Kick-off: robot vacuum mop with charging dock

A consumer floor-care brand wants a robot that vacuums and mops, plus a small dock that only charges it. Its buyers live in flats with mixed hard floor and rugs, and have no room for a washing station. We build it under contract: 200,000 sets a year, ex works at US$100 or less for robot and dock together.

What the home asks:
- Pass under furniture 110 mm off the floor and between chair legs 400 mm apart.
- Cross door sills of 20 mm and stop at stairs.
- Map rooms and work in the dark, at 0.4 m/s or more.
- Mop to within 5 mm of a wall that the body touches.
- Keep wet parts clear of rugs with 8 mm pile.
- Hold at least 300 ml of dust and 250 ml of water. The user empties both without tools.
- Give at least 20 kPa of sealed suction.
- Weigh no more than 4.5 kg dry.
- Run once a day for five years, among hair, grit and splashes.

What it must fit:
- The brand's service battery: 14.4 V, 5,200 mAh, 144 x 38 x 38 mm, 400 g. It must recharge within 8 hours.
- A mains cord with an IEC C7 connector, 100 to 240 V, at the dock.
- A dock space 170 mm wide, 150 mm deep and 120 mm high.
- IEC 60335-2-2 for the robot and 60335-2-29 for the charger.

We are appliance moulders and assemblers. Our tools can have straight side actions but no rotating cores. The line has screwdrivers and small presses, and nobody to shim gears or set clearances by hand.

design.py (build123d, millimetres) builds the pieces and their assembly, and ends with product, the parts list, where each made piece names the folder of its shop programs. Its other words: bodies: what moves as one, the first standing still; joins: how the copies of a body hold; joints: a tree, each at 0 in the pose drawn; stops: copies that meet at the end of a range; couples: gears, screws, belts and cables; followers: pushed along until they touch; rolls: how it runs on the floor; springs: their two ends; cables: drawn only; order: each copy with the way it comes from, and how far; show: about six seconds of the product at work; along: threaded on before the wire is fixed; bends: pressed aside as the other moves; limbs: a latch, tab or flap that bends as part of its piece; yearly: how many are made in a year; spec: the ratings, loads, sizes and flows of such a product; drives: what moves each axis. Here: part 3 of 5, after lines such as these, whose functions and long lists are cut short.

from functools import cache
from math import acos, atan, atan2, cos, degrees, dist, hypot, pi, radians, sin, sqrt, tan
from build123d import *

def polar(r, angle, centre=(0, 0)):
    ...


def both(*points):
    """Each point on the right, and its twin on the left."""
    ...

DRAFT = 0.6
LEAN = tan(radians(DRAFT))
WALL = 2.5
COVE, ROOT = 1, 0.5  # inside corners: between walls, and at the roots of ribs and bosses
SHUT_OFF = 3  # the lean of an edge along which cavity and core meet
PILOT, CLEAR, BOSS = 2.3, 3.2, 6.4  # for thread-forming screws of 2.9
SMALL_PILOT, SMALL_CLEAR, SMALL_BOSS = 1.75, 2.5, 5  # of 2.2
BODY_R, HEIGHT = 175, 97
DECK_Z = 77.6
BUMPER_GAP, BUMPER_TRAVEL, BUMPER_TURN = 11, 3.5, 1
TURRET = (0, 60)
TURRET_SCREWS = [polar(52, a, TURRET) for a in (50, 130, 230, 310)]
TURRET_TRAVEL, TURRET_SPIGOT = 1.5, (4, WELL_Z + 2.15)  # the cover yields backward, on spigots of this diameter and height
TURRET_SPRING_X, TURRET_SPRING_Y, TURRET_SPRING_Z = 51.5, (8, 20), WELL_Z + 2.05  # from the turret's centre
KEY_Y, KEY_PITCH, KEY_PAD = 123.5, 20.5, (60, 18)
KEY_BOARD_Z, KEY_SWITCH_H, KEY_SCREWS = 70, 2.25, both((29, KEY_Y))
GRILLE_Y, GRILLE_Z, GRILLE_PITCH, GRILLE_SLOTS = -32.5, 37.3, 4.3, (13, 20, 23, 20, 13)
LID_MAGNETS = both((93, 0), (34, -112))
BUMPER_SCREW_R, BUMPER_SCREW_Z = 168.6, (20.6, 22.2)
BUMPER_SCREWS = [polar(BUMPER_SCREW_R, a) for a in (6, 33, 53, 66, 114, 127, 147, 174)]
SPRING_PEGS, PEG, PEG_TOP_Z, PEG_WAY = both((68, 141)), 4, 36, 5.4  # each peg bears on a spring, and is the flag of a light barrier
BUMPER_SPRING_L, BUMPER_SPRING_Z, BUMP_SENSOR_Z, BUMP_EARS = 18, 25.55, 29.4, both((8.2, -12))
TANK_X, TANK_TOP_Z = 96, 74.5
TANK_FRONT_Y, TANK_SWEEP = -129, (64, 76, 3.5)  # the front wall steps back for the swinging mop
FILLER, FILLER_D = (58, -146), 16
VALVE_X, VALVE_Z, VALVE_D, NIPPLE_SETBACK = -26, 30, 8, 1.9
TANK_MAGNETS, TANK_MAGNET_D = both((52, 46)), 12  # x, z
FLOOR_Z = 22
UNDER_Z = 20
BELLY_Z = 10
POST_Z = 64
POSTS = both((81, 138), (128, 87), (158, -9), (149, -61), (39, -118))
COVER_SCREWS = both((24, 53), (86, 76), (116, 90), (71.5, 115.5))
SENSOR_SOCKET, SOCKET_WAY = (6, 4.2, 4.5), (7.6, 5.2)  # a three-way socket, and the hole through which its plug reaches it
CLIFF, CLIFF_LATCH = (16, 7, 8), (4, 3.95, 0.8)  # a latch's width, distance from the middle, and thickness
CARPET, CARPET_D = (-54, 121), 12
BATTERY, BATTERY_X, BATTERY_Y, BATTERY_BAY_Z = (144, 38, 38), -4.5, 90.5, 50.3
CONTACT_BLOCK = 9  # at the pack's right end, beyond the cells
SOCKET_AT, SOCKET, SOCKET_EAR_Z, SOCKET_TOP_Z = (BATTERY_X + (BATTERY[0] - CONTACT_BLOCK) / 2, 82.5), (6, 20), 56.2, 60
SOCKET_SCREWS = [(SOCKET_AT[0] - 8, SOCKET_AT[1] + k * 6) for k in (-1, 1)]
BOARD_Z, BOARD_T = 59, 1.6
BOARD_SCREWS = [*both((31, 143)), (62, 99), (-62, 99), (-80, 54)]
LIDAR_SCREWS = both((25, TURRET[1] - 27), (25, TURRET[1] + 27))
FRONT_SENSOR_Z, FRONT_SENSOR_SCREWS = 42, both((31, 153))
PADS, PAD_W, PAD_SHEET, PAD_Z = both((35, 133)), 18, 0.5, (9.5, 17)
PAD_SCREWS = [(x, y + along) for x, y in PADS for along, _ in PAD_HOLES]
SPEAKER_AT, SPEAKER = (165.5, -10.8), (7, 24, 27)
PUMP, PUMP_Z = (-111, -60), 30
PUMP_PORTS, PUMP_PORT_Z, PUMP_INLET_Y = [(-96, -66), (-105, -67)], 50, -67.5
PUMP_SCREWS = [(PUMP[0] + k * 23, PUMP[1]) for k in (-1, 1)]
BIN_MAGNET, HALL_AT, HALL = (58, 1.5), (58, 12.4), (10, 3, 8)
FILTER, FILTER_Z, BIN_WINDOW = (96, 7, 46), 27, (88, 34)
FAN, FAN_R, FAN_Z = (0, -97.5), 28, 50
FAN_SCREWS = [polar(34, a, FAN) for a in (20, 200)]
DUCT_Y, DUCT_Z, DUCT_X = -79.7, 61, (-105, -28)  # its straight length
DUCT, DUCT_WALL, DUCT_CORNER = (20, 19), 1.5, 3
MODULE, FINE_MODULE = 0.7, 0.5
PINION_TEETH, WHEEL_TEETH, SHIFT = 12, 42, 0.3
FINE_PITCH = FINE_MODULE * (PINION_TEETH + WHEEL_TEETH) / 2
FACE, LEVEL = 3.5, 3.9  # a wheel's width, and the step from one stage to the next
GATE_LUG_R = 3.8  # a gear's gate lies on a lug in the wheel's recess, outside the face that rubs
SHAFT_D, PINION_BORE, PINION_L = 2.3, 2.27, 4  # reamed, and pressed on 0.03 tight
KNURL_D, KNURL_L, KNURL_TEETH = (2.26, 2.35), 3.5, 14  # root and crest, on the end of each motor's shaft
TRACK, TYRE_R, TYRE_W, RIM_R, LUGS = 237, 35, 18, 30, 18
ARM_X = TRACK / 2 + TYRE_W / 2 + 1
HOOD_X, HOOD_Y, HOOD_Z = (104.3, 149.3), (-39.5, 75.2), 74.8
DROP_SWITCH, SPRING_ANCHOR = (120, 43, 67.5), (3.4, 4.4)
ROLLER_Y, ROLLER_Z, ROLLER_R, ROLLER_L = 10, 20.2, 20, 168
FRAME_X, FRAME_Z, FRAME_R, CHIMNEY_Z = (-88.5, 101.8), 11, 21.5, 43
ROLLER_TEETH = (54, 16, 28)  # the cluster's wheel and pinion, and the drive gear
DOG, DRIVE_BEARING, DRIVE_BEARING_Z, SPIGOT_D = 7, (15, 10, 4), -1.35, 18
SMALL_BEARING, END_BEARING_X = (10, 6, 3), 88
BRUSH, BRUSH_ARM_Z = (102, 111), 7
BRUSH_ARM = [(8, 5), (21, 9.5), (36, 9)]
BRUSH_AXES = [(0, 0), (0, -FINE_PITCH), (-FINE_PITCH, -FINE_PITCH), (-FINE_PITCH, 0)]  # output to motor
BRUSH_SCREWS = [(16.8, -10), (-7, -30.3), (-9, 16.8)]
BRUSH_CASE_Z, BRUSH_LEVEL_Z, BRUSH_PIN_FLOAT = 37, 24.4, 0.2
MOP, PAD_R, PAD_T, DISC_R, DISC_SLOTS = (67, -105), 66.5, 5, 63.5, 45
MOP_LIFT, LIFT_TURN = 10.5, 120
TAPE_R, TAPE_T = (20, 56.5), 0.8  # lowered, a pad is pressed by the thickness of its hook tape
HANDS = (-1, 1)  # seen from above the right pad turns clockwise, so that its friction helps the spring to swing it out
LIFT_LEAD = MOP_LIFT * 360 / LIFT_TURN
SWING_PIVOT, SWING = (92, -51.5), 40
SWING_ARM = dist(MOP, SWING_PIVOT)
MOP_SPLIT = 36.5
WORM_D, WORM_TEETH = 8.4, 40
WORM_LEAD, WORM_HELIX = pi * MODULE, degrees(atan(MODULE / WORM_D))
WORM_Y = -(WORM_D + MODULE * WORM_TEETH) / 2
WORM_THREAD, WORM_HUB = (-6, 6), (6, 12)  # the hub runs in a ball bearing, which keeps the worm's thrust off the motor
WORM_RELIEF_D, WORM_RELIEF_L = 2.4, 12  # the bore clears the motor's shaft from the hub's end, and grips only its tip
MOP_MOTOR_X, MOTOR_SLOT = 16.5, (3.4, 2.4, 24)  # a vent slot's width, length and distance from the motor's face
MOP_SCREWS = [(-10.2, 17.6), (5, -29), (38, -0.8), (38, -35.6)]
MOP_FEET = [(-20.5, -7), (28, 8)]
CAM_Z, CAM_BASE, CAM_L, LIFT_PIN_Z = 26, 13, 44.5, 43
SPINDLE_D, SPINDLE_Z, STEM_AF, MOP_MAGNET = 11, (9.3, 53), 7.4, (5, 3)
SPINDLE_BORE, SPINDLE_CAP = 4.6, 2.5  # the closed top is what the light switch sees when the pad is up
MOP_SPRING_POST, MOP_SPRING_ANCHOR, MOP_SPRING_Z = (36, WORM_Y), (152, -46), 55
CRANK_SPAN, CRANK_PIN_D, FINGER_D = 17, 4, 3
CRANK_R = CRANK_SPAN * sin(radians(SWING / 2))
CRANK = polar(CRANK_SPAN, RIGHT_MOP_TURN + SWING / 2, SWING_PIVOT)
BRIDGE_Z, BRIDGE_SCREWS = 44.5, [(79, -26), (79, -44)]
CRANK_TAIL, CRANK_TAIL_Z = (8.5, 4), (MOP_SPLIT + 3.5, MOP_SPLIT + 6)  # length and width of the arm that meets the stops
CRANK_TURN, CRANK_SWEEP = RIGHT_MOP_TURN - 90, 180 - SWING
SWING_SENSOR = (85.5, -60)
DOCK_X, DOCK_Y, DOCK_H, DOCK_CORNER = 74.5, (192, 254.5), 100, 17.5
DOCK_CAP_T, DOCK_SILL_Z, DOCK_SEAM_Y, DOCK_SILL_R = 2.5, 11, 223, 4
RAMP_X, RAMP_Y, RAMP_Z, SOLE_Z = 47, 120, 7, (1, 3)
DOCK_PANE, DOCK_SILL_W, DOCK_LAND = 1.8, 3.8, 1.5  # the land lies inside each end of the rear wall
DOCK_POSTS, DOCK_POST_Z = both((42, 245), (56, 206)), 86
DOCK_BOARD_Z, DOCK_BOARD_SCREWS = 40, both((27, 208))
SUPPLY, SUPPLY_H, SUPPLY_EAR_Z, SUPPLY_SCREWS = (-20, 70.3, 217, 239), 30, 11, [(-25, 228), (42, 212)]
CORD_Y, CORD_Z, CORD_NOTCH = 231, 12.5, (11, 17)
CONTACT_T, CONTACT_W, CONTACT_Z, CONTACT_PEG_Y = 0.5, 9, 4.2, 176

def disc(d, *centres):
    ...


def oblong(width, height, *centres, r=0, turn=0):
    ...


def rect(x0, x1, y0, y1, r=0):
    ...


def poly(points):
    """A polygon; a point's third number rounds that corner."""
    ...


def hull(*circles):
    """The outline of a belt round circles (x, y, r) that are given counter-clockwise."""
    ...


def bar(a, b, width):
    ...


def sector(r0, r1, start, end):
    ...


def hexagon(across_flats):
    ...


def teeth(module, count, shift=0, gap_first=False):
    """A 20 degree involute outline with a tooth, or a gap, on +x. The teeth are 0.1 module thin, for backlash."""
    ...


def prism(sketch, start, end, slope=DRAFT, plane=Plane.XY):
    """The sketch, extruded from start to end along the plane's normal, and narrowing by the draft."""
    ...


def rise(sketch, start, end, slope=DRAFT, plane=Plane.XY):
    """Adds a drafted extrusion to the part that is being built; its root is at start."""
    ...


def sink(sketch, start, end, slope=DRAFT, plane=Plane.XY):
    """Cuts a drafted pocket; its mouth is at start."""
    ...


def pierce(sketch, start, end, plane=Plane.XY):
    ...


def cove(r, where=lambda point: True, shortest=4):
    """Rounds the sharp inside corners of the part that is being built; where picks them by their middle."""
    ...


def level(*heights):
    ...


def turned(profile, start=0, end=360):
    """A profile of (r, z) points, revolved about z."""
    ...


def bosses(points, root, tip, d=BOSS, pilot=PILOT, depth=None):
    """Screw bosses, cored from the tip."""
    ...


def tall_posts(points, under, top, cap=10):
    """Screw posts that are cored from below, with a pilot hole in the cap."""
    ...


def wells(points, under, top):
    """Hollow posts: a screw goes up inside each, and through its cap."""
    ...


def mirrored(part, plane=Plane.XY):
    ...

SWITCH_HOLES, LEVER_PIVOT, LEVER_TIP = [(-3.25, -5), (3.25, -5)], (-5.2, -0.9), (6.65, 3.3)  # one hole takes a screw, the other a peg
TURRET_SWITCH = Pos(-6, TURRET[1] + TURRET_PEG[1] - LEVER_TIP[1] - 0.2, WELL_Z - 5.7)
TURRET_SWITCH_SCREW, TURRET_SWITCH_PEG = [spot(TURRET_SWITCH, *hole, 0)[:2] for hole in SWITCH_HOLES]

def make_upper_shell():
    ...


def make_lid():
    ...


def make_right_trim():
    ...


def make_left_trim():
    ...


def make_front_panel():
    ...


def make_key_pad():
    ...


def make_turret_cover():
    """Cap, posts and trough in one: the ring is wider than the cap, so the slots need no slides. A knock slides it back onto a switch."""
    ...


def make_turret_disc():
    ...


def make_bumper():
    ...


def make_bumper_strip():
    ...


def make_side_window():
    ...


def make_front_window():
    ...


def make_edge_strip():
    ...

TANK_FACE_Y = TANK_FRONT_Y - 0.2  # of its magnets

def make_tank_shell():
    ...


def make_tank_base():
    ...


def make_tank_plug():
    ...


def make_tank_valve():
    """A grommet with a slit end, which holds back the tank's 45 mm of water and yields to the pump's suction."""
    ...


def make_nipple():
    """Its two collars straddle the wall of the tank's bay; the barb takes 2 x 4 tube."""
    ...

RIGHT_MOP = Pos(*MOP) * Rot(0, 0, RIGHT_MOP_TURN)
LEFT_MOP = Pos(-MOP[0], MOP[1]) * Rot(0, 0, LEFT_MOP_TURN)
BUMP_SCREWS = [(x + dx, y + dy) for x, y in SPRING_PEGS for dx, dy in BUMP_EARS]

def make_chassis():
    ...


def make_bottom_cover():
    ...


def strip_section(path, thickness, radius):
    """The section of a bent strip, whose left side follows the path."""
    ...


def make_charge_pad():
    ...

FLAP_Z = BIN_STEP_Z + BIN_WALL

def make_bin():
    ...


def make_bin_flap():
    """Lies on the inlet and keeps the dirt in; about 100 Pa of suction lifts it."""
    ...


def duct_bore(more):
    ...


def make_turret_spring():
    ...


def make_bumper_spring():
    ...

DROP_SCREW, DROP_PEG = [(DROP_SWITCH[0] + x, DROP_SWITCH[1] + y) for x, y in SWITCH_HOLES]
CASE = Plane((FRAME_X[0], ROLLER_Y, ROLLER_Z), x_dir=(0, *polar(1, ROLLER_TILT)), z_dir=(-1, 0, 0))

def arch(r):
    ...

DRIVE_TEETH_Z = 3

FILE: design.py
@cache
def make_drive_gear():
    with BuildPart() as gear:
        rise(teeth(MODULE, ROLLER_TEETH[2], -SHIFT, True), DRIVE_TEETH_Z, 6.9, 0)
        rise(disc(11.6), DRIVE_TEETH_Z, DRIVE_BEARING_Z + DRIVE_BEARING[2], 0)
        rise(disc(DRIVE_BEARING[1] + 0.04), DRIVE_TEETH_Z, -2.2, 0)
        rise(oblong(DOG, DOG, r=1), -2.2, -8.3)
        sink(disc(14.5), 6.9, 4.8, 5)
        sink(disc(4.4), 4.8, -6.5, 1)
    return gear.part


def core_outline(more):
    return oblong(13 + 2 * more, 13 + 2 * more, r=3 + more, turn=45)


def core_bores():
    end = ROLLER_L / 2
    return [prism(oblong(DOG + 0.2, DOG + 0.2, r=0.5), -end - 2, -end + 5) + prism(disc(7), -end + 5, -19), prism(disc(10.2), end, end - 6, 0) + prism(disc(10.1), end - 6, -17)]


@cache
def make_roller_core():
    end = ROLLER_L / 2
    with BuildPart() as core:
        rise(core_outline(0), -end, end, 0)
        add(turned([(0, -end - 2), (15, -end - 2), (15, -end - 0.3), (7, -end), (0, -end)]))
        add(core_bores(), mode=Mode.SUBTRACT)
    return core.part


@cache
def make_roller_sleeve():
    """Eight chevron vanes on a thin tube, which four curved spokes hold to a keyed hub."""
    end, twist = ROLLER_L / 2 - 0.1, 22
    spokes = [Rot(0, 0, 90 * k + 30) * Pos(12, -4) * sector(4.6, 5.7, 40, 140) for k in range(4)]
    section = (disc(32) - disc(29.2)) + disc(18) + spokes - core_outline(-0.05)
    vane = rect(15.4, ROLLER_R, -0.6, 0.6).face()
    with BuildPart() as sleeve:
        rise(section, -end, end, 0)
        halves = [Solid.extrude_linear_with_rotation(vane, (0, 0, 0), (0, 0, way * end), twist * way) for way in (1, -1)]
        add([Rot(0, 0, 45 * k + 11) * half for k in range(8) for half in halves])
    return sleeve.part


@cache
def make_roller_cap():
    with BuildPart() as cap:
        add(turned([(0, 0), (3.4, 0), (3.5, -5.5), (4.8, -5.5), (5.13, -5), (5.13, 0), (15, 0), (15, 2), (3.6, 2), (3.6, 4), (3.02, 4), (3.02, 6.6), (2.7, 7), (1.3, 7), (1.2, 2), (0, 2)]))
    return cap.part


@cache
def make_roller_block():
    with BuildPart() as block:
        rise(arch(FRAME_R - 0.25) & rect(-30, 50, FRAME_Z, 50), 86.3, 88.3, 0, Plane.YZ)
        rise(disc(14, (ROLLER_Y, ROLLER_Z)), 88.3, 92.6, DRAFT, Plane.YZ)
        pierce(disc(SMALL_BEARING[0] - 0.04, (ROLLER_Y, ROLLER_Z)), 86.3, END_BEARING_X + SMALL_BEARING[2], Plane.YZ)
        pierce(disc(8.4, (ROLLER_Y, ROLLER_Z)), 86.3, 91.4, Plane.YZ)
    return block.part


# Side brush


def brush_outline(r):
    return oblong(FINE_PITCH + 2 * r, FINE_PITCH + 2 * r, (-FINE_PITCH / 2, -FINE_PITCH / 2), r=r)


def brush_plate():
    return brush_outline(13.1) + disc(9, *BRUSH_SCREWS)


@cache
def make_brush_case():
    with BuildPart() as case:
        rise(brush_outline(13.1), BRUSH_CASE_Z, FLOOR_Z, 1)
        rise(brush_plate(), BRUSH_CASE_Z, BRUSH_CASE_Z - 2, 1)
        sink(brush_outline(11.4), BRUSH_CASE_Z, FLOOR_Z + 2, 1)
        rise(disc(12), FLOOR_Z, 14)
        rise(disc(4.6, BRUSH_AXES[2]), FLOOR_Z + 2, BRUSH_LEVEL_Z - 0.25 + LEVEL)
        cove(ROOT, level(FLOOR_Z, FLOOR_Z + 2))  # the output gear leaves no room for more
        rise(disc(4.6, BRUSH_AXES[1]), FLOOR_Z + 2, BRUSH_LEVEL_Z - 0.25)
        rise(disc(11), FLOOR_Z + 2, BRUSH_LEVEL_Z - 0.05, 0)
        sink(disc(8.25), BRUSH_LEVEL_Z, 14)
        pierce(disc(1.97, *BRUSH_AXES[1:3]), FLOOR_Z + 1, 30)
        pierce(disc(CLEAR, *BRUSH_SCREWS), BRUSH_CASE_Z - 2, BRUSH_CASE_Z)
    return case.part


@cache
def make_brush_cover():
    x, y = BRUSH_AXES[3]
    with BuildPart() as cover:
        rise(brush_plate(), BRUSH_CASE_Z, BRUSH_CASE_Z + 2, 0)
        for k, pin in enumerate(BRUSH_AXES[1:3], 1):
            rise(disc(4.6, pin), BRUSH_CASE_Z, BRUSH_LEVEL_Z + FACE + k * LEVEL + 0.15)
        first, (x2, y2) = BRUSH_AXES[1:3]
        slot = bar((x2 - BRUSH_PIN_FLOAT, y2), (x2 + BRUSH_PIN_FLOAT, y2), 2.05)  # along the line of the pins, so that it still sets the motor's mesh
        pierce(disc(2.05, first) + slot, 30, BRUSH_CASE_Z + 1.05)
        pierce(disc(CLEAR, *BRUSH_SCREWS) + disc(6.4, (x, y)) + disc(2.3, (x - 8, y), (x + 8, y)), BRUSH_CASE_Z, BRUSH_CASE_Z + 2)
    return cover.part


@cache
def make_brush_gear():
    top = BRUSH_LEVEL_Z + FACE
    with BuildPart() as gear:
        rise(Rot(0, 0, 90) * teeth(FINE_MODULE, WHEEL_TEETH, -SHIFT, True), BRUSH_LEVEL_Z, top, 0)
        rise(disc(8.05), BRUSH_LEVEL_Z, 13.8)
        rise(oblong(5.6, 5.6, r=0.6), 13.8, 9.5)
        sink(disc(17), top, top - 1.3, 5)
        rise(disc(2.2, (GATE_LUG_R, 0)), top - 1.3, top, 5)
        sink(disc(4.2), top, 19, 1)
        pierce(disc(PILOT), 9.5, 19)
    return gear.part


def tuft_places():
    return [Rot(0, 0, 120 * k) * Pos(*BRUSH_ARM[2], BRUSH_ARM_Z) for k in range(3)]


TUFT_ROOT = (3, 2.4, 6)  # width, height and length of the bound end


@cache
def make_side_brush():
    root, knee, tip = BRUSH_ARM
    arm = bar(root, knee, 4) + bar(knee, (tip[0] - 6, tip[1]), 4) + rect(tip[0] - 9, tip[0], tip[1] - 3, tip[1] + 3, 1)
    with BuildPart() as brush:
        rise(disc(24), 9.5, 4, 2)
        rise(Sketch([Rot(0, 0, 120 * k) * arm for k in range(3)]), BRUSH_ARM_Z - 2.4, 9.5, 0)
        sink(disc(19), 4, 7.5, 2)
        rise(disc(11), 9.5, 13.7)
        sink(oblong(5.7, 5.7, r=0.4), 13.7, 9.5)
        pierce(disc(CLEAR), 7, 10)
        add([place * prism(oblong(*TUFT_ROOT[:2]), 0, -TUFT_ROOT[2], 0, Plane.YZ) for place in tuft_places()], mode=Mode.SUBTRACT)
    return brush.part


# Mop drives. A drive is drawn with its spindle on z and the swing pivot on +x.

WORM_AXIS = Plane((0, WORM_Y, MOP_SPLIT), x_dir=(0, -1, 0), z_dir=(1, 0, 0))
FINGER = Plane((SWING_ARM + 2.9, -(CRANK_PIN_D + FINGER_D) / 2, MOP_SPLIT - 1.5), x_dir=(0, 1, 0), z_dir=(1, 0, 0))  # the pin that follows the crank


SEAL_Z, SEAL_H = 20.6, 3
DRAG_Z, DRAG_R, DRAG_LUG, GARTER_D = (23.7, 24.9, 25.7), 6.8, (20.4, 3), 1.2  # underside, flange and top; the lugs' span and width
WORM_BEARING_X = WORM_HUB[1] - SMALL_BEARING[2]
VENTS = [(20, 32.5), (39, 46)]  # along the motor, whose own slots lie in the second


def motor_cradle():
    return WORM_AXIS * turned([(0, -8.4), (5.1, -8.3), (7.4, -5.9), (7.4, 14.4), (14.2, 14.6), (14.2, 52.8), (0, 53.1)])

def motor_room():
    """The worm's chamber, the seat that locates its bearing both ways, and the motor's seat."""
    r, start, end = SMALL_BEARING[0] / 2, WORM_BEARING_X, WORM_BEARING_X + SMALL_BEARING[2]
    seat = [(4.2, start - 1.2), (4.2, start), (r, start), (r, end), (4.2, end), (4.1, 14.2)]
    return WORM_AXIS * turned([(0, -6.8), (4.8, -6.7), (5.5, -5.9), (5.5, 6.7), *seat, (3.2, 14.3), (3.2, 16.3), (12.24, MOP_MOTOR_X), (12.24, MOP_MOTOR_X + 31), (10.5, MOP_MOTOR_X + 31.1), (10.5, 51), (2, 51.2), (2, 54), (0, 54)])


def mop_flange():
    return disc(34.6) + rect(0, 45, -33, 1.5) + disc(7, *MOP_SCREWS) - rect(-5, 12, -40, -32.5) + rect(-7.5, 5, -20, 0)


def mop_housing(swings):
    under = MOP_SPLIT - 2
    pivot = (SWING_ARM, 0)
    with BuildPart() as housing:
        add(motor_cradle())
        split(bisect_by=Plane.XY.offset(MOP_SPLIT), keep=Keep.BOTTOM)
        add(turned([(0, SEAL_Z - 0.9), (10.45, SEAL_Z - 0.9), (10.55, 24, COVE), (14, 24), (14.1, 31, COVE), (17.2, 31), (17.3, under), (0, under)]))
        if swings:
            rise(mop_flange() + bar((0, 0), pivot, 11), under, MOP_SPLIT, 0)
            rise(disc(FINGER_D + 2.8), -2, 5.4, 0, FINGER)
            rise(rect(15, SWING_ARM, 2.6, 4.8), under, 27)
            rise(disc(11.4, pivot), MOP_SPLIT, FLOOR_Z + 1)
            rise(disc(11.4, pivot) - rect(0, 53.3, -10, -3.5), MOP_SPLIT, BRIDGE_Z - 1.2)
            pierce(disc(6.96, pivot), FLOOR_Z, FLOOR_Z + 5)
            pierce(disc(6.96, pivot), BRIDGE_Z - 5.2, BRIDGE_Z)
            sink(disc(4.8, pivot), BRIDGE_Z - 5.2, FLOOR_Z + 5)
            pierce(disc(FINGER_D - 0.03), 0, 6, FINGER)
        else:
            rise(mop_flange() + [bar((8, 0), foot, 8) for foot in MOP_FEET], under, MOP_SPLIT, 0)
            pierce(disc(CLEAR, *MOP_FEET), under, MOP_SPLIT)
        rise(disc(SMALL_BOSS, *MOP_SCREWS), under, under - 4.5)
        pierce(disc(SMALL_PILOT, *MOP_SCREWS), MOP_SPLIT, under - 3.5)
        add(turned([(0, 19), (7.3, 19), (7.3, SEAL_Z), (8.5, SEAL_Z), (8.5, SEAL_Z + SEAL_H), (8.6, CAM_Z - 0.2), (10.6, CAM_Z - 0.2), (10.6, CAM_Z), (11.97, CAM_Z), (11.97, 31), (12.2, 33), (15.3, 33, ROOT), (15.4, 37), (0, 37)]), mode=Mode.SUBTRACT)
        add(motor_room(), mode=Mode.SUBTRACT)
        pierce(oblong(DRAG_LUG[1] + 0.2, DRAG_LUG[0] + 0.4), CAM_Z - 0.1, DRAG_Z[1] - 0.1)
        sink(rect(*VENTS[0], WORM_Y - 7, WORM_Y + 7, 2), MOP_SPLIT - 15, MOP_SPLIT - 9)
        rise(oblong(MOTOR_SLOT[1] - 0.4, MOTOR_SLOT[0] - 0.2, (MOP_MOTOR_X + MOTOR_SLOT[2], WORM_Y)), MOP_SPLIT - 12.6, MOP_SPLIT - 11)  # keys the motor
    return housing.part


@cache
def make_mop_arm():
    return mop_housing(True)


@cache
def make_mop_base():
    return mop_housing(False)


MOP_TOP_Z = CAM_Z + CAM_L + 1.9


@cache
def make_mop_cover():
    seat = CAM_Z + CAM_L
    with BuildPart() as cover:
        add(motor_cradle())
        split(bisect_by=Plane.XY.offset(MOP_SPLIT))
        rise(mop_flange(), MOP_SPLIT, MOP_SPLIT + 2, 0)
        add(turned([(0, MOP_SPLIT + 2), (17.3, MOP_SPLIT + 2), (17.2, 42.2), (14.4, 42.2, COVE), (14.05, MOP_TOP_Z), (0, MOP_TOP_Z)]))
        rise(disc(3.6, MOP_SPRING_POST), 49, MOP_SPRING_Z + 4)
        add(turned([(0, 36), (15.4, 36), (15.3, 40, ROOT), (12.45, 40), (12.15, seat - 5), (11.97, seat - 5), (11.97, seat), (10.6, seat), (10.6, seat + 0.4), (3.05, seat + 0.4), (3.05, 75), (0, 75)]), mode=Mode.SUBTRACT)
        add(motor_room(), mode=Mode.SUBTRACT)
        sink(Sketch([rect(*ends, WORM_Y - 7, WORM_Y + 7, 2) for ends in VENTS]), MOP_SPLIT + 15, MOP_SPLIT + 9)
        pierce(disc(SMALL_CLEAR, *MOP_SCREWS), MOP_SPLIT, MOP_SPLIT + 3)
    return cover.part


WORM_TIP_D, WORM_ROOT_D, WORM_HUB_D = WORM_D + 2 * MODULE, WORM_D - 2.5 * MODULE, SMALL_BEARING[1] + 0.004  # the hub is k5
WORM_GROOVE_TIP = 0.5


@cache
def make_worm():
    start, end = WORM_THREAD
    root, top = WORM_ROOT_D / 2, WORM_TIP_D / 2 + 0.2
    mouth = WORM_GROOVE_TIP / 2 + (top - root) * tan(radians(20))
    groove = Plane.XZ * poly([(root, -WORM_GROOVE_TIP / 2), (top, -mouth), (top, mouth), (root, WORM_GROOVE_TIP / 2)])
    one_turn = Solid.sweep(groove.face(), Wire([Edge.make_helix(WORM_LEAD, WORM_LEAD, root)]), is_frenet=True)
    with BuildPart() as worm:
        rise(disc(WORM_TIP_D), start, end, 0)
        for k in range(-4, 4):
            add(Pos(0, 0, k * WORM_LEAD) * one_turn, mode=Mode.SUBTRACT)
        rise(disc(WORM_HUB_D), *WORM_HUB, 0)
        pierce(disc(PINION_BORE), start, WORM_HUB[1])
        pierce(disc(WORM_RELIEF_D), WORM_HUB[1] - WORM_RELIEF_L, WORM_HUB[1])
    return worm.part


def cam_seat(play):
    return disc(16.6 + play) & oblong(15.2 + play, 20)


WORM_WHEEL_W = 5


def worm_wheel_body(rim):
    with BuildPart() as wheel:
        add(rim)
        sink(disc(23.5) - disc(19.6), WORM_WHEEL_W, 2.5, 5)
        pierce(cam_seat(-0.04), 0, WORM_WHEEL_W)
    return wheel.part


@cache
def make_worm_wheel():
    twist = degrees(WORM_WHEEL_W * tan(radians(WORM_HELIX)) / (MODULE * WORM_TEETH / 2))
    outline = teeth(MODULE, WORM_TEETH).face().outer_wire()
    return worm_wheel_body(Solid.make_loft([Pos(0, 0, k * WORM_WHEEL_W) * Rot(0, 0, (k - 0.5) * twist) * outline for k in (0, 1)], True))


PIN_ANGLE = 10.3  # half of the lift pin, seen from the spindle's axis


@cache
def make_left_cam():
    """Half of the lift sleeve: two of these, crown to crown, leave two right-hand helical slots for the spindle's pin."""
    top, low = CAM_L - CAM_BASE, LIFT_PIN_Z - CAM_Z - 1.45
    dog = LIFT_TURN / 2 + 90
    angles = [-PIN_ANGLE + k * (LIFT_TURN + 2 * PIN_ANGLE) / 8 for k in range(9)]
    over_ramp = Solid.make_loft([(Rot(0, 0, a) * (Plane.XZ * rect(4, 9, low + LIFT_LEAD * a / 360, low + LIFT_LEAD * a / 360 + 20))).face().outer_wire() for a in angles])
    with BuildPart() as cam:
        add(turned([(5.75, 0), (7.2, 0), (7.52, 0.3), (7.52, 5), (8.9, 5), (8.9, 8), (7.5, 8), (7.5, CAM_BASE), (7.3, top), (5.8, top), (5.6, CAM_BASE)]))
        rise(cam_seat(0) - disc(13), 8, CAM_BASE)
        for turn in (0, 180):
            add(Rot(0, 0, turn) * over_ramp, mode=Mode.SUBTRACT)
            sink(sector(4, 9, turn + dog - 0.9, turn + 181.6 - PIN_ANGLE), top, CAM_BASE)
    return cam.part


def make_right_cam():
    return mirrored(make_left_cam(), Plane.XZ)


STEM_TOP_Z = SPINDLE_Z[0] + 10


def spindle_bore():
    seat = STEM_TOP_Z + MOP_MAGNET[1]
    return prism(hexagon(STEM_AF + 0.15), SPINDLE_Z[0], STEM_TOP_Z) + prism(disc(MOP_MAGNET[0] + 0.05), STEM_TOP_Z, seat, 0) + prism(disc(SPINDLE_BORE), seat, SPINDLE_Z[1] - SPINDLE_CAP)


@cache
def make_spindle():
    with BuildPart() as spindle:
        rise(disc(SPINDLE_D), *SPINDLE_Z, 0)
        chamfer(spindle.edges().filter_by(GeomType.CIRCLE), 0.4)
        add(spindle_bore(), mode=Mode.SUBTRACT)
        pierce(disc(1.96, (0, LIFT_PIN_Z)), -6, 6, Plane.YZ)
    return spindle.part


@cache
def make_drag_ring():
    """A slit brake collar, which its garter spring closes on the spindle with about 20 N in all."""
    under, flange, top = DRAG_Z
    with BuildPart() as collar:
        rise(disc(2 * DRAG_R + 2.4) + oblong(*DRAG_LUG[::-1]), flange, top, 0)
        rise(disc(2 * DRAG_R), flange, under, 0)
        pierce(disc(SPINDLE_D - 0.06) + rect(0, 10, -0.6, 0.6), under, top)
    return collar.part


PAD_HOLE = 36


@cache
def make_mop_disc():
    rim, top = PAD_T - TAPE_T, PAD_T + 1.8
    slot = poly([polar(61.3, 0), polar(61.3, 5.4), polar(58.3, 9.2), polar(58.3, 3.8)])
    with BuildPart() as plate:
        add(turned([(0, PAD_T), (16.5, PAD_T), (16.6, 2), (PAD_HOLE / 2, 2), (PAD_HOLE / 2 + 0.1, PAD_T), (TAPE_R[1] + 0.3, PAD_T), (TAPE_R[1] + 0.5, rim), (DISC_R, rim), (DISC_R, PAD_T), (DISC_R - 0.4, top), (55, top), (54.5, top + 0.4), (12, top + 0.4), (6, SPINDLE_Z[0]), (0, SPINDLE_Z[0])]))
        pierce(Sketch([Rot(0, 0, 360 * k / DISC_SLOTS) * slot for k in range(DISC_SLOTS)]), rim, top)
        rise(hexagon(STEM_AF), SPINDLE_Z[0], STEM_TOP_Z)
        sink(disc(4), PAD_T, STEM_TOP_Z - 4.6)
        pierce(disc(MOP_MAGNET[0] + 0.05), STEM_TOP_Z, STEM_TOP_Z - MOP_MAGNET[1])
    return plate.part


@cache
def make_hook_tape():
    with BuildPart() as tape:
        rise(disc(2 * TAPE_R[1]) - disc(2 * TAPE_R[0]), 0, TAPE_T, 0)
    return tape.part


PAD_LOOPS = 72


def pad_edge():
    """The looped edge, as scallops: the start and the crest of each."""
    return [(polar(PAD_R - 0.9, 360 * k / PAD_LOOPS), polar(PAD_R + 0.3, 360 * (k + 0.5) / PAD_LOOPS)) for k in range(PAD_LOOPS)]


@cache
def make_mop_pad():
    loops = pad_edge()
    with BuildPart() as pad:
        with BuildSketch():
            with BuildLine():
                for (start, crest), (end, _) in zip(loops, loops[1:] + loops[:1]):
                    ThreePointArc(start, crest, end)
            make_face()
            Circle(PAD_HOLE / 2 + 0.3, mode=Mode.SUBTRACT)
        extrude(amount=PAD_T)
    return pad.part


@cache
def make_pivot_bush():
    return turned([(2.06, 0), (5, 0), (5, 1), (3.51, 1), (3.51, 4.6), (3.2, 5), (2.06, 5)])


@cache
def make_swing_bridge():
    with BuildPart() as bridge:
        outline = poly([(75, -22, 3.5), (102, -22, 8), (102, -40, 4), (97.5, -55, 5), (86, -68, 5), (80.3, -60, 4), (84, -49, 2), (75, -48, 3.5)])
        rise(outline, BRIDGE_Z, BRIDGE_Z + 2, 0)
        rise(disc(8, SWING_PIVOT), BRIDGE_Z + 2, BRIDGE_Z + 4.4)
        reach, width = CRANK_TAIL
        for turn, side in ((CRANK_TURN - 90, 1), (CRANK_TURN - 90 - CRANK_SWEEP, -1)):  # the crank stalls on these stops, and its current tells
            rise(Pos(*CRANK) * Rot(0, 0, turn) * rect(reach - 2.5, reach + 0.5, side * (width / 2 - 0.02), side * (width / 2 + 3)), BRIDGE_Z, CRANK_TAIL_Z[0])
        pierce(disc(4.05, SWING_PIVOT), BRIDGE_Z, BRIDGE_Z + 3.1)
        pierce(disc(CLEAR, *BRIDGE_SCREWS) + disc(6.1, SWING_SENSOR) + disc(4.1, CRANK) + disc(1.8, *[(CRANK[0] + k * 4.5, CRANK[1]) for k in (-1, 1)]), BRIDGE_Z, BRIDGE_Z + 2)
    return bridge.part


def d_shaft(d):
    return disc(d) & rect(-d, d, -d, d - 2)


@cache
def make_swing_crank():
    with BuildPart() as crank:
        rise(hull((0, 0, 3.6), (CRANK_R, 0, 2.4)), MOP_SPLIT + 0.5, MOP_SPLIT + 3.5, 0)
        rise(disc(7) + rect(-CRANK_TAIL[1] / 2, CRANK_TAIL[1] / 2, -CRANK_TAIL[0], 0), *CRANK_TAIL_Z, 0)
        rise(disc(CRANK_PIN_D, (CRANK_R, 0)), MOP_SPLIT + 0.5, MOP_SPLIT - 3, 0)
        pierce(d_shaft(2.94), MOP_SPLIT, BRIDGE_Z)
    return crank.part


# Dock


def tower_outline(less):
    return rect(-DOCK_X + less, DOCK_X - less, DOCK_Y[0] + less, DOCK_Y[1] - less, DOCK_CORNER - less)


def tower(less):
    return prism(tower_outline(less), SOLE_Z[0], DOCK_H)


def tower_band(outer, inner, z0, z1, y1=300):
    return (tower(outer) - tower(inner)) & prism(rect(-80, 80, 150, y1), z0, z1, 0)


def ramp_outline(less):
    """The foot of the tower, and the tongue that goes under the robot with a notch for its caster."""
    right = [(22 + less, 157 + less, 12 + less), (22 + less, RAMP_Y + less, 5 - less), (RAMP_X - less, RAMP_Y + less, 5 - less), (RAMP_X - less, 184 + less, 3 + less), (DOCK_X - less, 184 + less, 5 - less), (DOCK_X - less, DOCK_Y[1] - less, DOCK_CORNER - less)]
    return poly(right + [(-x, y, r) for x, y, r in right[::-1]])


def cord_notch():
    width, height = CORD_NOTCH
    return bar((CORD_Y, CORD_Z - (height - width) / 2), (CORD_Y, CORD_Z + (height - width) / 2), width)


def dock_front():
    """What lies over the sill, as far as the leaning rear edge of the lands."""
    foot = DOCK_SEAM_Y + DOCK_LAND
    return prism(poly([(150, DOCK_SILL_Z), (foot, DOCK_SILL_Z), (foot + (DOCK_H - DOCK_SILL_Z) * tan(radians(SHUT_OFF)), DOCK_H), (150, DOCK_H)]), -80, 80, 0, Plane.YZ)


def dock_room():
    """It narrows upward; between the lands it narrows downward, to the sill."""
    sill = prism(rect(-80, 80, 150, DOCK_SEAM_Y + DOCK_LAND), RAMP_Z - 2, DOCK_SILL_Z, 0) - tower(DOCK_SILL_W)
    between_lands = prism(tower_outline(DOCK_SILL_W + LEAN * (2 * DOCK_SILL_Z - SOLE_Z[0] - DOCK_H)), DOCK_H, DOCK_SILL_Z) & dock_front()
    return (tower(WALL) - sill - dock_front()) + between_lands + prism(ramp_outline(WALL), SOLE_Z[0], RAMP_Z - 2)


def window_bay():
    return prism(poly([(150, DOCK_SILL_Z), (DOCK_SEAM_Y, DOCK_SILL_Z, DOCK_SILL_R), (DOCK_SEAM_Y, DOCK_H), (150, DOCK_H)]), -80, 80, 0, Plane.YZ)


def contact_windows():
    return Sketch([rect(x - 5.3, x + 5.3, y - 9, CONTACT_PEG_Y - 8.5, 1) for x, y in PADS])


@cache
def make_dock_body():
    top = DOCK_H - DOCK_CAP_T
    with BuildPart() as body:
        add(prism(ramp_outline(0), SOLE_Z[0], DOCK_SILL_Z))
        cove = poly([(100, RAMP_Z), (186, RAMP_Z, 10), (DOCK_Y[0] + 1, DOCK_SILL_Z - 0.5), (215, DOCK_SILL_Z - 0.5), (215, 20), (100, 20)])
        pierce(cove, -80, 80, Plane.YZ)
        add(tower(0) & prism(rect(-80, 80, 150, 300), SOLE_Z[0], top, 0))
        add(window_bay(), mode=Mode.SUBTRACT)
        add(dock_room(), mode=Mode.SUBTRACT)
        add(tower_band(0.8, DOCK_PANE + 0.1, DOCK_SILL_Z - 1.3, DOCK_SILL_Z, DOCK_SEAM_Y - DOCK_SILL_R), mode=Mode.SUBTRACT)
        pierce(cord_notch(), 60, 80, Plane.YZ)
        pierce(contact_windows(), RAMP_Z - 2, RAMP_Z)
        rise(oblong(CONTACT_W, 4, *[(x, CONTACT_PEG_Y - 5) for x, _ in PADS]), RAMP_Z - 2, CONTACT_Z + CONTACT_T, 0)
    return body.part


@cache
def make_dock_window():
    top = DOCK_H - DOCK_CAP_T
    with BuildPart() as window:
        add(tower_band(0, DOCK_PANE, DOCK_SILL_Z, top, DOCK_SEAM_Y) & window_bay())
        add(tower_band(0.9, DOCK_PANE, DOCK_SILL_Z - 1.2, top + 1.1, DOCK_SEAM_Y - DOCK_SILL_R - 0.1))  # tongues for the sill and the cap
    return window.part


@cache
def make_dock_cap():  # its seam runs on round the back, and squares the window's upper corners
    under = DOCK_H - DOCK_CAP_T
    with BuildPart() as cap:
        add(tower(0) & prism(rect(-80, 80, 150, 300), under, DOCK_H, 0))
        chamfer(cap.edges().group_by(Axis.Z)[-1], 0.4)
        add(tower_band(0.8, DOCK_PANE + 0.1, under, under + 1.2, DOCK_SEAM_Y - DOCK_SILL_R), mode=Mode.SUBTRACT)
        inset = WALL + 0.2 + LEAN * under
        rise(tower_outline(inset) - tower_outline(inset + 1.4), under, under - 2.5)
        bosses(DOCK_POSTS, under, DOCK_POST_Z, depth=11)
    return cap.part


@cache
def make_dock_sole():
    low, high = SOLE_Z
    with BuildPart() as sole:
        rise(ramp_outline(WALL + 0.2), low, high, 0)
        wells(DOCK_POSTS, low, DOCK_POST_Z)
        tall_posts(DOCK_BOARD_SCREWS, low, DOCK_BOARD_Z)
        rise(oblong(CONTACT_W, 12, *[(x, CONTACT_PEG_Y - 1) for x, _ in PADS]), high, CONTACT_Z, 0)
        rise(disc(2.4, *[(x, CONTACT_PEG_Y) for x, _ in PADS]), CONTACT_Z, RAMP_Z - 2.05, 0)
        rise(Sketch([rect(x - 0.7, x + 0.7, 163, 184) for x in (-22, 0, 22)]), high, RAMP_Z - 2, 0)
        bosses(SUPPLY_SCREWS, high, SUPPLY_EAR_Z, depth=8.5)
    return sole.part


HUMP_RISE, CONTACT_R = PAD_Z[0] - CONTACT_Z - CONTACT_T + 0.3, 2 * CONTACT_T
CONTACT_ROOT, CONTACT_FREE = 14, 4.5  # free, the leaf stands so many degrees steeper: 2.7 higher at the hump, for 1.9 N
CONTACT_HOLE = (2.5, 5)  # diameter, and distance from the leaf's end
HUMP = CONTACT_PEG_Y + CONTACT_HOLE[1] - PADS[0][1]
CONTACT_PATH = [(0, 0), (CONTACT_ROOT, 0), (HUMP, HUMP_RISE), (HUMP + 6.5, HUMP_RISE - 4.6)]


@cache
def make_dock_contact():
    with BuildPart() as contact:
        rise(strip_section(CONTACT_PATH, CONTACT_T, CONTACT_R), -CONTACT_W / 2, CONTACT_W / 2, 0, Plane.XZ)
        pierce(disc(CONTACT_HOLE[0], (CONTACT_HOLE[1], 0)), -1, 1)
    return contact.part


# Circuit boards

MAIN_BOARD = [(70, 94), (70, 142), (62, 149), (-57, 149), (-98, 112), (-98, 46), (-36, 46), (-36, 94)]
KEY_BOARD, KEY_BOARD_T = (66, 20), 1
DOCK_BOARD, DOCK_BOARD_Y = (66, 36), 217


def board(outline, thickness, holes, d):
    with BuildPart() as card:
        rise(outline, 0, thickness, 0)
        pierce(disc(d, *holes), 0, thickness)
    return card.part


BOARD_CORNER = 1.5
PLUGS = {
    "battery": (49.5, 107), "fan": (48, 115.5), "right mop": (47.5, 123.5), "right wheel": (65.5, 113), "side brush": (65.5, 127), "right sensors": (47, 142.5),
    "charge": (18, 143.5), "front": (4, 144), "keys": (-20, 144), "left sensors": (-45.5, 142.5), "lidar": (15, 99), "bin": (24.5, 98), "turret": (-45, 96),
    "left wheel": (-83, 68), "pump": (-70, 52), "left mop": (-58, 52), "roller": (-44, 52), "antenna": (-83, 100),
}
KEY_PLUG = (-10, 6)
DOCK_PLUGS = {"supply": (-26, 228), "contacts": (26, 228)}


def make_main_board():
    return board(poly([(*p, BOARD_CORNER) for p in MAIN_BOARD]), BOARD_T, BOARD_SCREWS, 3.2)


def make_key_board():
    return board(oblong(*KEY_BOARD, r=BOARD_CORNER), KEY_BOARD_T, [(x, y - KEY_Y) for x, y in KEY_SCREWS], 2.7)


def make_dock_board():
    return board(oblong(*DOCK_BOARD, r=BOARD_CORNER), BOARD_T, [(x, y - DOCK_BOARD_Y) for x, y in DOCK_BOARD_SCREWS], 3.2)


# Bought parts, to their catalogue sizes


@cache
def pan_screw(d, length, tapping=True):
    head_r, head_h = (0.95 * d, 0.83 * d) if tapping else {1.6: (1.6, 1.3), 2: (2, 1.6), 2.5: (2.5, 2.1), 3: (2.8, 2.4)}[d]
    point = [(0.1 * d, -length), (d / 2, 0.8 * d - length)] if tapping else [(0.38 * d, -length), (d / 2, 0.12 * d - length)]
    with BuildPart() as screw:
        add(turned([(0, -length), *point, (d / 2, 0), (head_r, 0), (head_r, 0.55 * head_h), (0.62 * head_r, head_h), (0, head_h)]))
        pierce(oblong(d, 0.22 * d) + oblong(0.22 * d, d), head_h, 0.45 * head_h)
    return screw.part


@cache
def washer_screw(d, length):
    with BuildPart() as screw:
        add(pan_screw(d, length))
        rise(disc(7), 0, 0.6, 0)
    return screw.part


@cache
def dowel(d, length):
    c = d / 10
    return turned([(0, 0), (d / 2 - c, 0), (d / 2, c), (d / 2, length - c), (d / 2 - c, length), (0, length)])


@cache
def ring(outer, inner, height):
    with BuildPart() as part:
        rise(disc(outer) - disc(inner) if inner else disc(outer), 0, height, 0)
    return part.part


def make_foot():
    return turned([(0, 0), (5, 0), (4.2, -1), (0, -1)])


def make_lip_seal():
    r = SPINDLE_D / 2
    return turned([(r + 0.5, 0), (8.6, 0), (8.6, SEAL_H), (7.6, SEAL_H), (7.5, 1), (6.7, 1), (r + 0.8, SEAL_H - 0.3), (r - 0.25, SEAL_H - 0.8)])


def make_garter_spring():
    with BuildPart() as garter:
        Torus(DRAG_R + GARTER_D / 2 - 0.03, GARTER_D / 2)
    return garter.part


def races(sizes):
    """A ball bearing's outer and inner ring."""
    outer, inner, width = sizes
    pitch = (outer + inner) / 2
    return ring(outer, pitch + 0.1, width), ring(pitch - 0.1, inner, width)


def motor_holes(spacing):
    return [(0, spacing / 2), (0, -spacing / 2)]


@cache
def motor_can(d, length, boss, spacing, thread, encoder=False):
    """The face is at z = 0 and the shaft points to +z."""
    slot_at = MOTOR_SLOT[2] * length / 31
    with BuildPart() as can:
        add(turned([(1.2, 1.8), (boss / 2, 1.8), (boss / 2, 0), (d / 2 - 0.6, 0), (d / 2, -0.6), (d / 2, -length), (3.2, -length), (3.2, -length - 1.5), (1.2, -length - 1.5)]))
        pierce(disc(d - 6), -4.5, 2 - length)
        pierce(disc(thread, *motor_holes(spacing)), 0, -3.5)
        pierce(oblong(MOTOR_SLOT[0], 3, *motor_holes(d)), -slot_at + MOTOR_SLOT[1] / 2, -slot_at - MOTOR_SLOT[1] / 2)
        rise(oblong(0.6, 2.4, *both((d / 2 - 4, 0))), -length, -length - 3, 0)
        if encoder:
            rise(disc(d - 2) - disc(3), -length - 1.5, -length - 2.7, 0)
    return can.part


@cache
def motor_rotor(d, length, reach, encoder=False):
    with BuildPart() as rotor:
        rise(disc(d - 7), -5.5, 5 - length, 0)
        rise(disc(SHAFT_D), -length - (6 if encoder else 1), reach, 0)
        rise(poly([polar(KNURL_D[k % 2] / 2, 180 * k / KNURL_TEETH) for k in range(2 * KNURL_TEETH)]), reach - KNURL_L, reach - 0.3, 0)
        if encoder:
            rise(disc(12), -length - 3.5, -length - 6, 0)
    return rotor.part


WHEEL_MOTOR, MOP_MOTOR = (24.4, 31, 6.2, 17, 3, True), (24.4, 31, 6.2, 17, 3)
ROLLER_CAN, BRUSH_MOTOR = (27.7, 38, 10, 16, 2.5), (24.4, 18, 6.2, 16, 2)


def make_swing_motor():
    with BuildPart() as motor:
        rise(oblong(12, 10), 0, -9, 0)
        rise(oblong(12, 10) & disc(12), -9, -24, 0)
        rise(disc(4), 0, 0.7, 0)
        pierce(disc(3.06), 0.7, -6)
        pierce(disc(1.6, *both((4.5, 0))), 0, -2.5)
    return motor.part


def make_swing_shaft():
    with BuildPart() as shaft:
        rise(disc(3), -5.9, 2, 0)
        rise(d_shaft(3), 2, 9.5, 0)
    return shaft.part


def make_lidar():
    ears = [(x, y - TURRET[1]) for x, y in LIDAR_SCREWS]
    with BuildPart() as lidar:
        rise(hull((0, 0, 29.9), (54.4, 0, 12)), 0, 12.5, 0)
        rise(bar(ears[0], ears[3], 7) + bar(ears[1], ears[2], 7), 0, 2, 0)
        rise(disc(21, (54.4, 0)), 0, -3.3, 0)
        pierce(disc(CLEAR, *ears), 0, 2)
        pierce(disc(20.1), 12.5, 6)
    return lidar.part


def make_lidar_head():
    with BuildPart() as head:
        add(turned([(0, 6), (10, 6), (10, 13.5), (31, 13.5), (31, 34.5), (30, 35.5), (0, 35.5)]))
        pierce(disc(7, (-9, 27)) + disc(9, (8, 27)), 26, 32, Plane.XZ)
    return head.part


def make_fan():
    ears = [(x, y - FAN[1]) for x, y in FAN_SCREWS]
    nozzle = (DUCT_Y - FAN[1], DUCT_Z - FAN_Z)
    with BuildPart() as fan:
        add(turned([(0, 0), (FAN_R - 2, 0), (FAN_R, 2), (FAN_R, 17), (FAN_R - 3, 20), (18, 20), (18, 22), (0, 22)]))
        rise(Pos(*nozzle) * duct_bore(0.1), 0, DUCT_X[1] - 9, 0, Plane.YZ)
        rise(bar(*ears, 7), 0, 2, 0)
        rise(disc(7, *ears), 0, -2, 0)
        rise(oblong(6, 12, (FAN_R + 1, -2)), 8, 15, 0)
        pierce(disc(CLEAR, *ears), -2, 2)
        pierce(disc(2 * FAN_R - 4), 2, 17)
        pierce(disc(26), 0, 2)
        pierce(disc(3.06), 17, 21)
        pierce(oblong(DUCT[0] - 5.4, DUCT[1] - 7.2, nozzle), 0, DUCT_X[1] - 9, Plane.YZ)
    return fan.part


def make_impeller():
    with BuildPart() as impeller:
        rise(disc(42), 14.5, 16, 0)
        rise(Sketch([Rot(0, 0, 40 * k) * bar((8, 0), (18, 9), 1) for k in range(9)]), 14.5, 4, 0)
        rise(disc(3), 16, 21, 0)
    return impeller.part


def make_pump():
    ears = [(x - PUMP[0], 0) for x, _ in PUMP_SCREWS]
    with BuildPart() as pump:
        rise(oblong(22, 22, (0, 5), r=5), 4, 18, 0, Plane.YZ)
        rise(disc(20, (0, 5)), -18, 4, 0, Plane.YZ)
        rise(bar(*ears, 7), 0, 2, 0)
        rise(disc(3, *[(x - PUMP[0], y - PUMP[1]) for x, y in PUMP_PORTS]), 15, PUMP_PORT_Z - PUMP_Z, 0)
        rise(disc(3, (PUMP_INLET_Y - PUMP[1], VALVE_Z - PUMP_Z)), 17, 23, 0, Plane.YZ)
        pierce(disc(CLEAR, *ears), 0, 2)
    return pump.part


def blades(play):
    return oblong(4.8 + 10 * play, 0.8 + play, (0, -6), (0, 0), (0, 6))


def make_battery():
    with BuildPart() as pack:
        end = BATTERY[0] / 2
        rise(oblong(*BATTERY[1:], (0, BATTERY[2] / 2), r=9), -end, end - CONTACT_BLOCK, 0, Plane.YZ)
        rise(oblong(*BATTERY[1:], (0, BATTERY[2] / 2), r=2), end - CONTACT_BLOCK, end, 0, Plane.YZ)
        pierce(Pos(SOCKET_AT[0] - BATTERY_X, SOCKET_AT[1] - BATTERY_Y) * blades(0.1), BATTERY[2], BATTERY[2] - 6)
    return pack.part


def make_battery_socket():
    """The pack is pushed up onto its three blades."""
    ears = [(x - SOCKET_AT[0], y - SOCKET_AT[1]) for x, y in SOCKET_SCREWS]
    with BuildPart() as socket:
        rise(oblong(*SOCKET), BATTERY_BAY_Z, SOCKET_TOP_Z, 0)
        rise(rect(-11, 0, -9, 9, 2) - disc(SMALL_CLEAR, *ears), SOCKET_EAR_Z, SOCKET_EAR_Z + 2, 0)
        rise(blades(0), BATTERY_BAY_Z, BATTERY_BAY_Z - 5.5, 0)
    return socket.part


def make_filter():
    width, depth, height = FILTER
    with BuildPart() as cassette:
        rise(oblong(width, height) - oblong(width - 8, height - 12), -depth / 2, depth / 2, 0, Plane.XZ)
        rise(oblong(2.4, height - 10, *[(4 * k - 42, 0) for k in range(22)]), -depth / 2 + 0.5, depth / 2 - 0.5, 0, Plane.XZ)
        rise(oblong(width - 6, 0.4, *[(0, 3 * k) for k in range(-5, 6)]), -depth / 2, -depth / 2 + 0.6, 0, Plane.XZ)  # the screen that keeps hair off the pleats, drawn coarse
    return cassette.part


@cache
def make_switch():
    with BuildPart() as switch:
        rise(rect(-6.4, 6.4, -6.5, 0) - disc(2.1, *SWITCH_HOLES), -2.9, 2.9, 0)
        pierce(bar(LEVER_PIVOT, (LEVER_PIVOT[0], 1), 1.5), -2.05, 2.05)
        rise(oblong(0.5, 2, (-5, -7.4), (0, -7.4), (5, -7.4)), -0.5, 0.5, 0)
    return switch.part


@cache
def make_switch_lever():
    with BuildPart() as lever:
        knee = (LEVER_PIVOT[0], 0.6)
        rise(disc(1.4, LEVER_PIVOT) + bar(LEVER_PIVOT, knee, 0.4) + bar(knee, LEVER_TIP, 0.3), -2, 2, 0)
    return lever.part


def sensor_socket(at=(0, 0), z=0):
    """A keyed three-way socket, open upward."""
    width, depth, height = SENSOR_SOCKET
    return prism(oblong(width, depth, at), z, z + height, 0) - prism(Pos(*at) * (oblong(width - 1.2, depth - 1.6) + rect(-1, 1, 0, depth)), z + 1, z + height, 0)


@cache
def make_cliff_sensor():
    width, y, thickness = CLIFF_LATCH
    floor = FLOOR_Z - UNDER_Z + 0.05
    latch = [(3, -7), (y + thickness, -7), (y + thickness, floor + 1.6), (y + 0.3, floor + 1.6), (y - 0.55, floor + 0.3), (y - 0.55, floor), (y, floor), (y, -5.5), (3, -5.5)]
    with BuildPart() as sensor:
        rise(oblong(*CLIFF[:2]), 0, -CLIFF[2], 0)
        pierce(disc(4, *both((4, 0))), -CLIFF[2], 1 - CLIFF[2])
        add(sensor_socket())
        for side in (1, -1):
            rise(poly([(side * out, z) for out, z in latch]), -width / 2, width / 2, 0, Plane.YZ)
    return sensor.part


def make_carpet_sensor():
    with BuildPart() as sensor:
        add(turned([(0, 0), (CARPET_D / 2, 0), (CARPET_D / 2, -CLIFF[2]), (4.5, -CLIFF[2]), (4, 1 - CLIFF[2]), (0, 1 - CLIFF[2])]))
        add(sensor_socket())
    return sensor.part


@cache
def make_bump_sensor():
    """A light barrier on a small board, which also lids the spring's channel. Its beam passes 0.6 behind the peg."""
    beam, gap = -PEG / 2 - 0.6, PEG_WAY / 2 + 0.1
    with BuildPart() as sensor:
        rise((rect(-6, 6, -21, beam + 2) + bar(*BUMP_EARS, 5.4)) - rect(-gap, gap, -PEG / 2 - BUMPER_TRAVEL - 0.3, 0) - disc(SMALL_CLEAR, *BUMP_EARS), 0, 1.6, 0)
        rise(Sketch([rect(side * gap, side * 6, beam - 2, beam + 2) for side in (1, -1)]), 1.6, 6.5, 0)
        add(sensor_socket((0, -18), 1.6))
    return sensor.part


def make_hall_switch():
    with BuildPart() as switch:
        rise(oblong(*HALL[:2]), 0, HALL[2], 0)
    return switch.part


@cache
def make_light_switch():
    return turned([(0, 1), (4.5, 1), (4.5, 0), (3, 0), (3, -7), (0, -7)])

def make_front_sensor():
    ears = [(x, 0) for x, _ in FRONT_SENSOR_SCREWS]
    with BuildPart() as sensor:
        rise(rect(-26, 26, -2, 8, 1), 0, 15, 0)
        rise(bar(*ears, 7) - disc(CLEAR, *ears), 0, 2, 0)
        pierce(disc(8, (0, 8)) + disc(5, *both((18, 8))), -8, -7, Plane.XZ)
    return sensor.part


def make_wall_sensor():
    with BuildPart() as sensor:
        rise(rect(-5, 2.5, 4, 24.5, 1), 0, 16, 0)
        rise(bar((0, 0), (-1, 8), 7) - disc(CLEAR), 0, 2, 0)
        pierce(disc(5, (9.5, 8), (17.5, 8)), 2.5, 1.5, Plane.YZ)
    return sensor.part


def make_speaker():
    with BuildPart() as speaker:
        rise(oblong(*SPEAKER[:2]), 0, SPEAKER[2], 0)
        sink(disc(20, (0, GRILLE_Z - FLOOR_Z)), SPEAKER[0] / 2, 1.5, 60, Plane.YZ)
    return speaker.part


def make_power_supply():
    pins = disc(2.36, (CORD_Y, CORD_Z - 4.3), (CORD_Y, CORD_Z + 4.3))  # IEC 60320 C8 inlet
    ears = [bar((x, y), (max(x, SUPPLY[0] + 4), SUPPLY[2] + 11), 7) for x, y in SUPPLY_SCREWS]
    with BuildPart() as supply:
        rise(rect(*SUPPLY, 1.5), SOLE_Z[1], SOLE_Z[1] + SUPPLY_H, 0)
        rise(Sketch(ears) - disc(CLEAR, *SUPPLY_SCREWS), SUPPLY_EAR_Z, SUPPLY_EAR_Z + 2, 0)
        pierce(cord_notch(), SUPPLY[1], SUPPLY[1] - 15.5, Plane.YZ)
        rise(pins, SUPPLY[1] - 15.5, SUPPLY[1] - 2, 0, Plane.YZ)
    return supply.part


def make_antenna():
    with BuildPart() as antenna:
        rise(oblong(30, 9, r=1), 0, 0.5, 0)
    return antenna.part


@cache
def make_tuft():
    """A bound bundle of bristles, which fans out down to the floor."""
    width, height, length = TUFT_ROOT
    with BuildPart() as tuft:
        rise(oblong(width, height), -length, 1, 0, Plane.YZ)
        for k in range(-2, 3):
            root, tip = Plane.YZ.offset(1) * oblong(0.5, 1.8, (0.6 * k, 0)), Plane.YZ.offset(45 + 2.5 * k) * oblong(1.3, 0.8, (1.7 * k - 1, 0.5 - BRUSH_ARM_Z))
            loft([root.face(), tip.face()], ruled=True)
    return tuft.part


# Places

OVER = Rot(180, 0, 0)
HOME = Location()
ARM_PLANES = [Plane((side * ARM_X, 0, TYRE_R), x_dir=(0, 1, 0), z_dir=(1, 0, 0)).location for side in (1, -1)]
ARMS = [ARM_PLANES[0], ARM_PLANES[1] * OVER]
DROP_SWITCHES = [Pos(side * DROP_SWITCH[0], *DROP_SWITCH[1:]) * Rot(0, 90 - side * 90, 0) for side in (1, -1)]
SWITCHES = [*DROP_SWITCHES, TURRET_SWITCH]
MOPS = [RIGHT_MOP, LEFT_MOP]
RAISED_MOPS = [mop * Pos(0, 0, MOP_LIFT) * Rot(0, 0, hand * LIFT_TURN) for mop, hand in zip(MOPS, HANDS)]  # docked, the pads are up
MOP_MOTORS = [mop * WORM_AXIS.location * Pos(0, 0, MOP_MOTOR_X) * OVER for mop in MOPS]
GEARBOX = CASE.location
ROLLER = Pos(0, ROLLER_Y, ROLLER_Z) * Plane((0, 0, 0), x_dir=CASE.x_dir, z_dir=(1, 0, 0)).location
SMALL_BEARINGS = [mop * WORM_AXIS.location * Pos(0, 0, WORM_BEARING_X) for mop in MOPS] + [ROLLER * Pos(0, 0, END_BEARING_X)]
BRUSH_DRIVE = Pos(*BRUSH)
BRUSH_CAN = BRUSH_DRIVE * Pos(*BRUSH_AXES[3], BRUSH_CASE_Z + 2) * Rot(0, 0, 90) * OVER
SWING_CAN = Pos(*CRANK, BRIDGE_Z + 2) * OVER
VALVE = Pos(VALVE_X, TANK_FRONT_Y - LEAN * (VALVE_Z - FLOOR_Z - 1.8), VALVE_Z) * Rot(-90, 0, 0)
ANTENNA = Plane((-126, HOOD_Y[1] - LEAN * 40, FLOOR_Z + 40), x_dir=(1, 0, 0), z_dir=(0, 1, LEAN)).location
ALONG_Y = Rot(-90, 0, 0)


def up(points, z):
    """Places for screws that are driven from below."""
    return [Pos(*p, z) * OVER for p in points]


def down(points, z):
    return [Pos(*p, z) for p in points]


def toward(a, b, z, skip):
    way = (Vector(*b) - Vector(*a)).normalized()
    return Plane(Vector(*a, z) + way * skip, z_dir=way).location


if __name__ == "__main__":
    screw, long_screw, small_screw = pan_screw(2.9, 9.5), pan_screw(2.9, 13), pan_screw(2.2, 6.5)
    assembly = Compound(children=[
        HOME * make_chassis(),  # Chassis-1
        HOME * make_bottom_cover(),  # Bottom cover-1
        *[at * screw for at in up(COVER_SCREWS, BELLY_Z + 2.4)],  # Cover screw
        *[Pos(*p) * Rot(0, 0, 90) * make_charge_pad() for p in PADS],  # Charge pad
        *[at * pan_screw(2.2, 5) for at in up(PAD_SCREWS, PAD_Z[1])],  # Pad screw
        Pos(BATTERY_X, BATTERY_Y, BELLY_Z + 2) * make_battery(),  # Battery-1
        Pos(*SOCKET_AT) * make_battery_socket(),  # Battery socket-1
        *[at * small_screw for at in down(SOCKET_SCREWS, SOCKET_EAR_Z + 2)],  # Socket screw
        HOME * make_upper_shell(),  # Upper shell-1
        *[at * screw for at in up(POSTS, POST_Z - 2)],  # Shell screw
        HOME * make_front_panel(),  # Front panel-1
        HOME * make_key_pad(),  # Key pad-1
        Pos(0, KEY_Y, KEY_BOARD_Z) * make_key_board(),  # Key board-1
        *[at * small_screw for at in up(KEY_SCREWS, KEY_BOARD_Z)],  # Key screw
        Pos(*TURRET) * make_turret_cover(),  # Turret cover-1
        Pos(*TURRET, HEIGHT - 0.25) * make_turret_disc(),  # Turret disc-1
        *[at * washer_screw(2.2, 6.5) for at in down(TURRET_SCREWS, TURRET_SPIGOT[1])],  # Turret screw
        *[Pos(side * TURRET_SPRING_X, TURRET[1] + TURRET_SPRING_Y[0], TURRET_SPRING_Z) * ALONG_Y * make_turret_spring() for side in (1, -1)],  # Turret spring
        *[at * ring(6, 0, 2) for at in down(LID_MAGNETS, DECK_Z - 2)],  # Deck magnet
        HOME * make_lid(),  # Lid-1
        *[at * ring(6, 0, 1) for at in down(LID_MAGNETS, DECK_Z)],  # Lid magnet
        HOME * make_right_trim(),  # Right trim-1
        HOME * make_left_trim(),  # Left trim-1
        HOME * make_edge_strip(),  # Edge strip-1
        HOME * make_bumper(),  # Bumper-1
        HOME * make_side_window(),  # Side window-1
        HOME * make_front_window(),  # Front window-1
        HOME * make_bumper_strip(),  # Bumper strip-1
        *[at * small_screw for at in up(BUMPER_SCREWS, BUMPER_SCREW_Z[0])],  # Bumper screw
        *[Pos(x, y - PEG / 2 - BUMPER_SPRING_L, BUMPER_SPRING_Z) * ALONG_Y * make_bumper_spring() for x, y in SPRING_PEGS],  # Bumper spring
        *[at * make_bump_sensor() for at in down(SPRING_PEGS, BUMP_SENSOR_Z)],  # Bump sensor
        *[at * small_screw for at in down(BUMP_SCREWS, BUMP_SENSOR_Z + 1.6)],  # Bump sensor screw
        *[at * make_switch() for at in SWITCHES],  # Switch
        *[at * make_switch_lever() for at in SWITCHES],  # Switch lever
        *[at * pan_screw(2, 10) for at in up(both(DROP_SCREW), DROP_SWITCH[2] - 2.9) + up([TURRET_SWITCH_SCREW], TURRET_SWITCH.position.Z - 2.9)],  # Switch screw
        HOME * make_tank_shell(),  # Tank shell-1
        HOME * make_tank_base(),  # Tank base-1
        Pos(*FILLER, TANK_TOP_Z - 2) * make_tank_plug(),  # Tank plug-1
        VALVE * make_tank_valve(),  # Tank valve-1
        *[Pos(x, TANK_FACE_Y - 1, z) * ALONG_Y * ring(TANK_MAGNET_D, 0, 1) for x, z in TANK_MAGNETS],  # Tank magnet
        *[Pos(x, TANK_FACE_Y + 0.4, z) * ALONG_Y * ring(TANK_MAGNET_D, 0, 2) for x, z in TANK_MAGNETS],  # Bay magnet
        Pos(VALVE_X, TANK_FRONT_Y + 0.3 + NIPPLE_SETBACK, VALVE_Z) * ALONG_Y * make_nipple(),  # Nipple-1
        Pos(*PUMP, PUMP_Z) * make_pump(),  # Pump-1
        *[at * screw for at in down(PUMP_SCREWS, PUMP_Z + 2)],  # Pump screw
        HOME * make_bin(),  # Bin-1
        Pos(0, 0, FLAP_Z) * make_bin_flap(),  # Bin flap-1
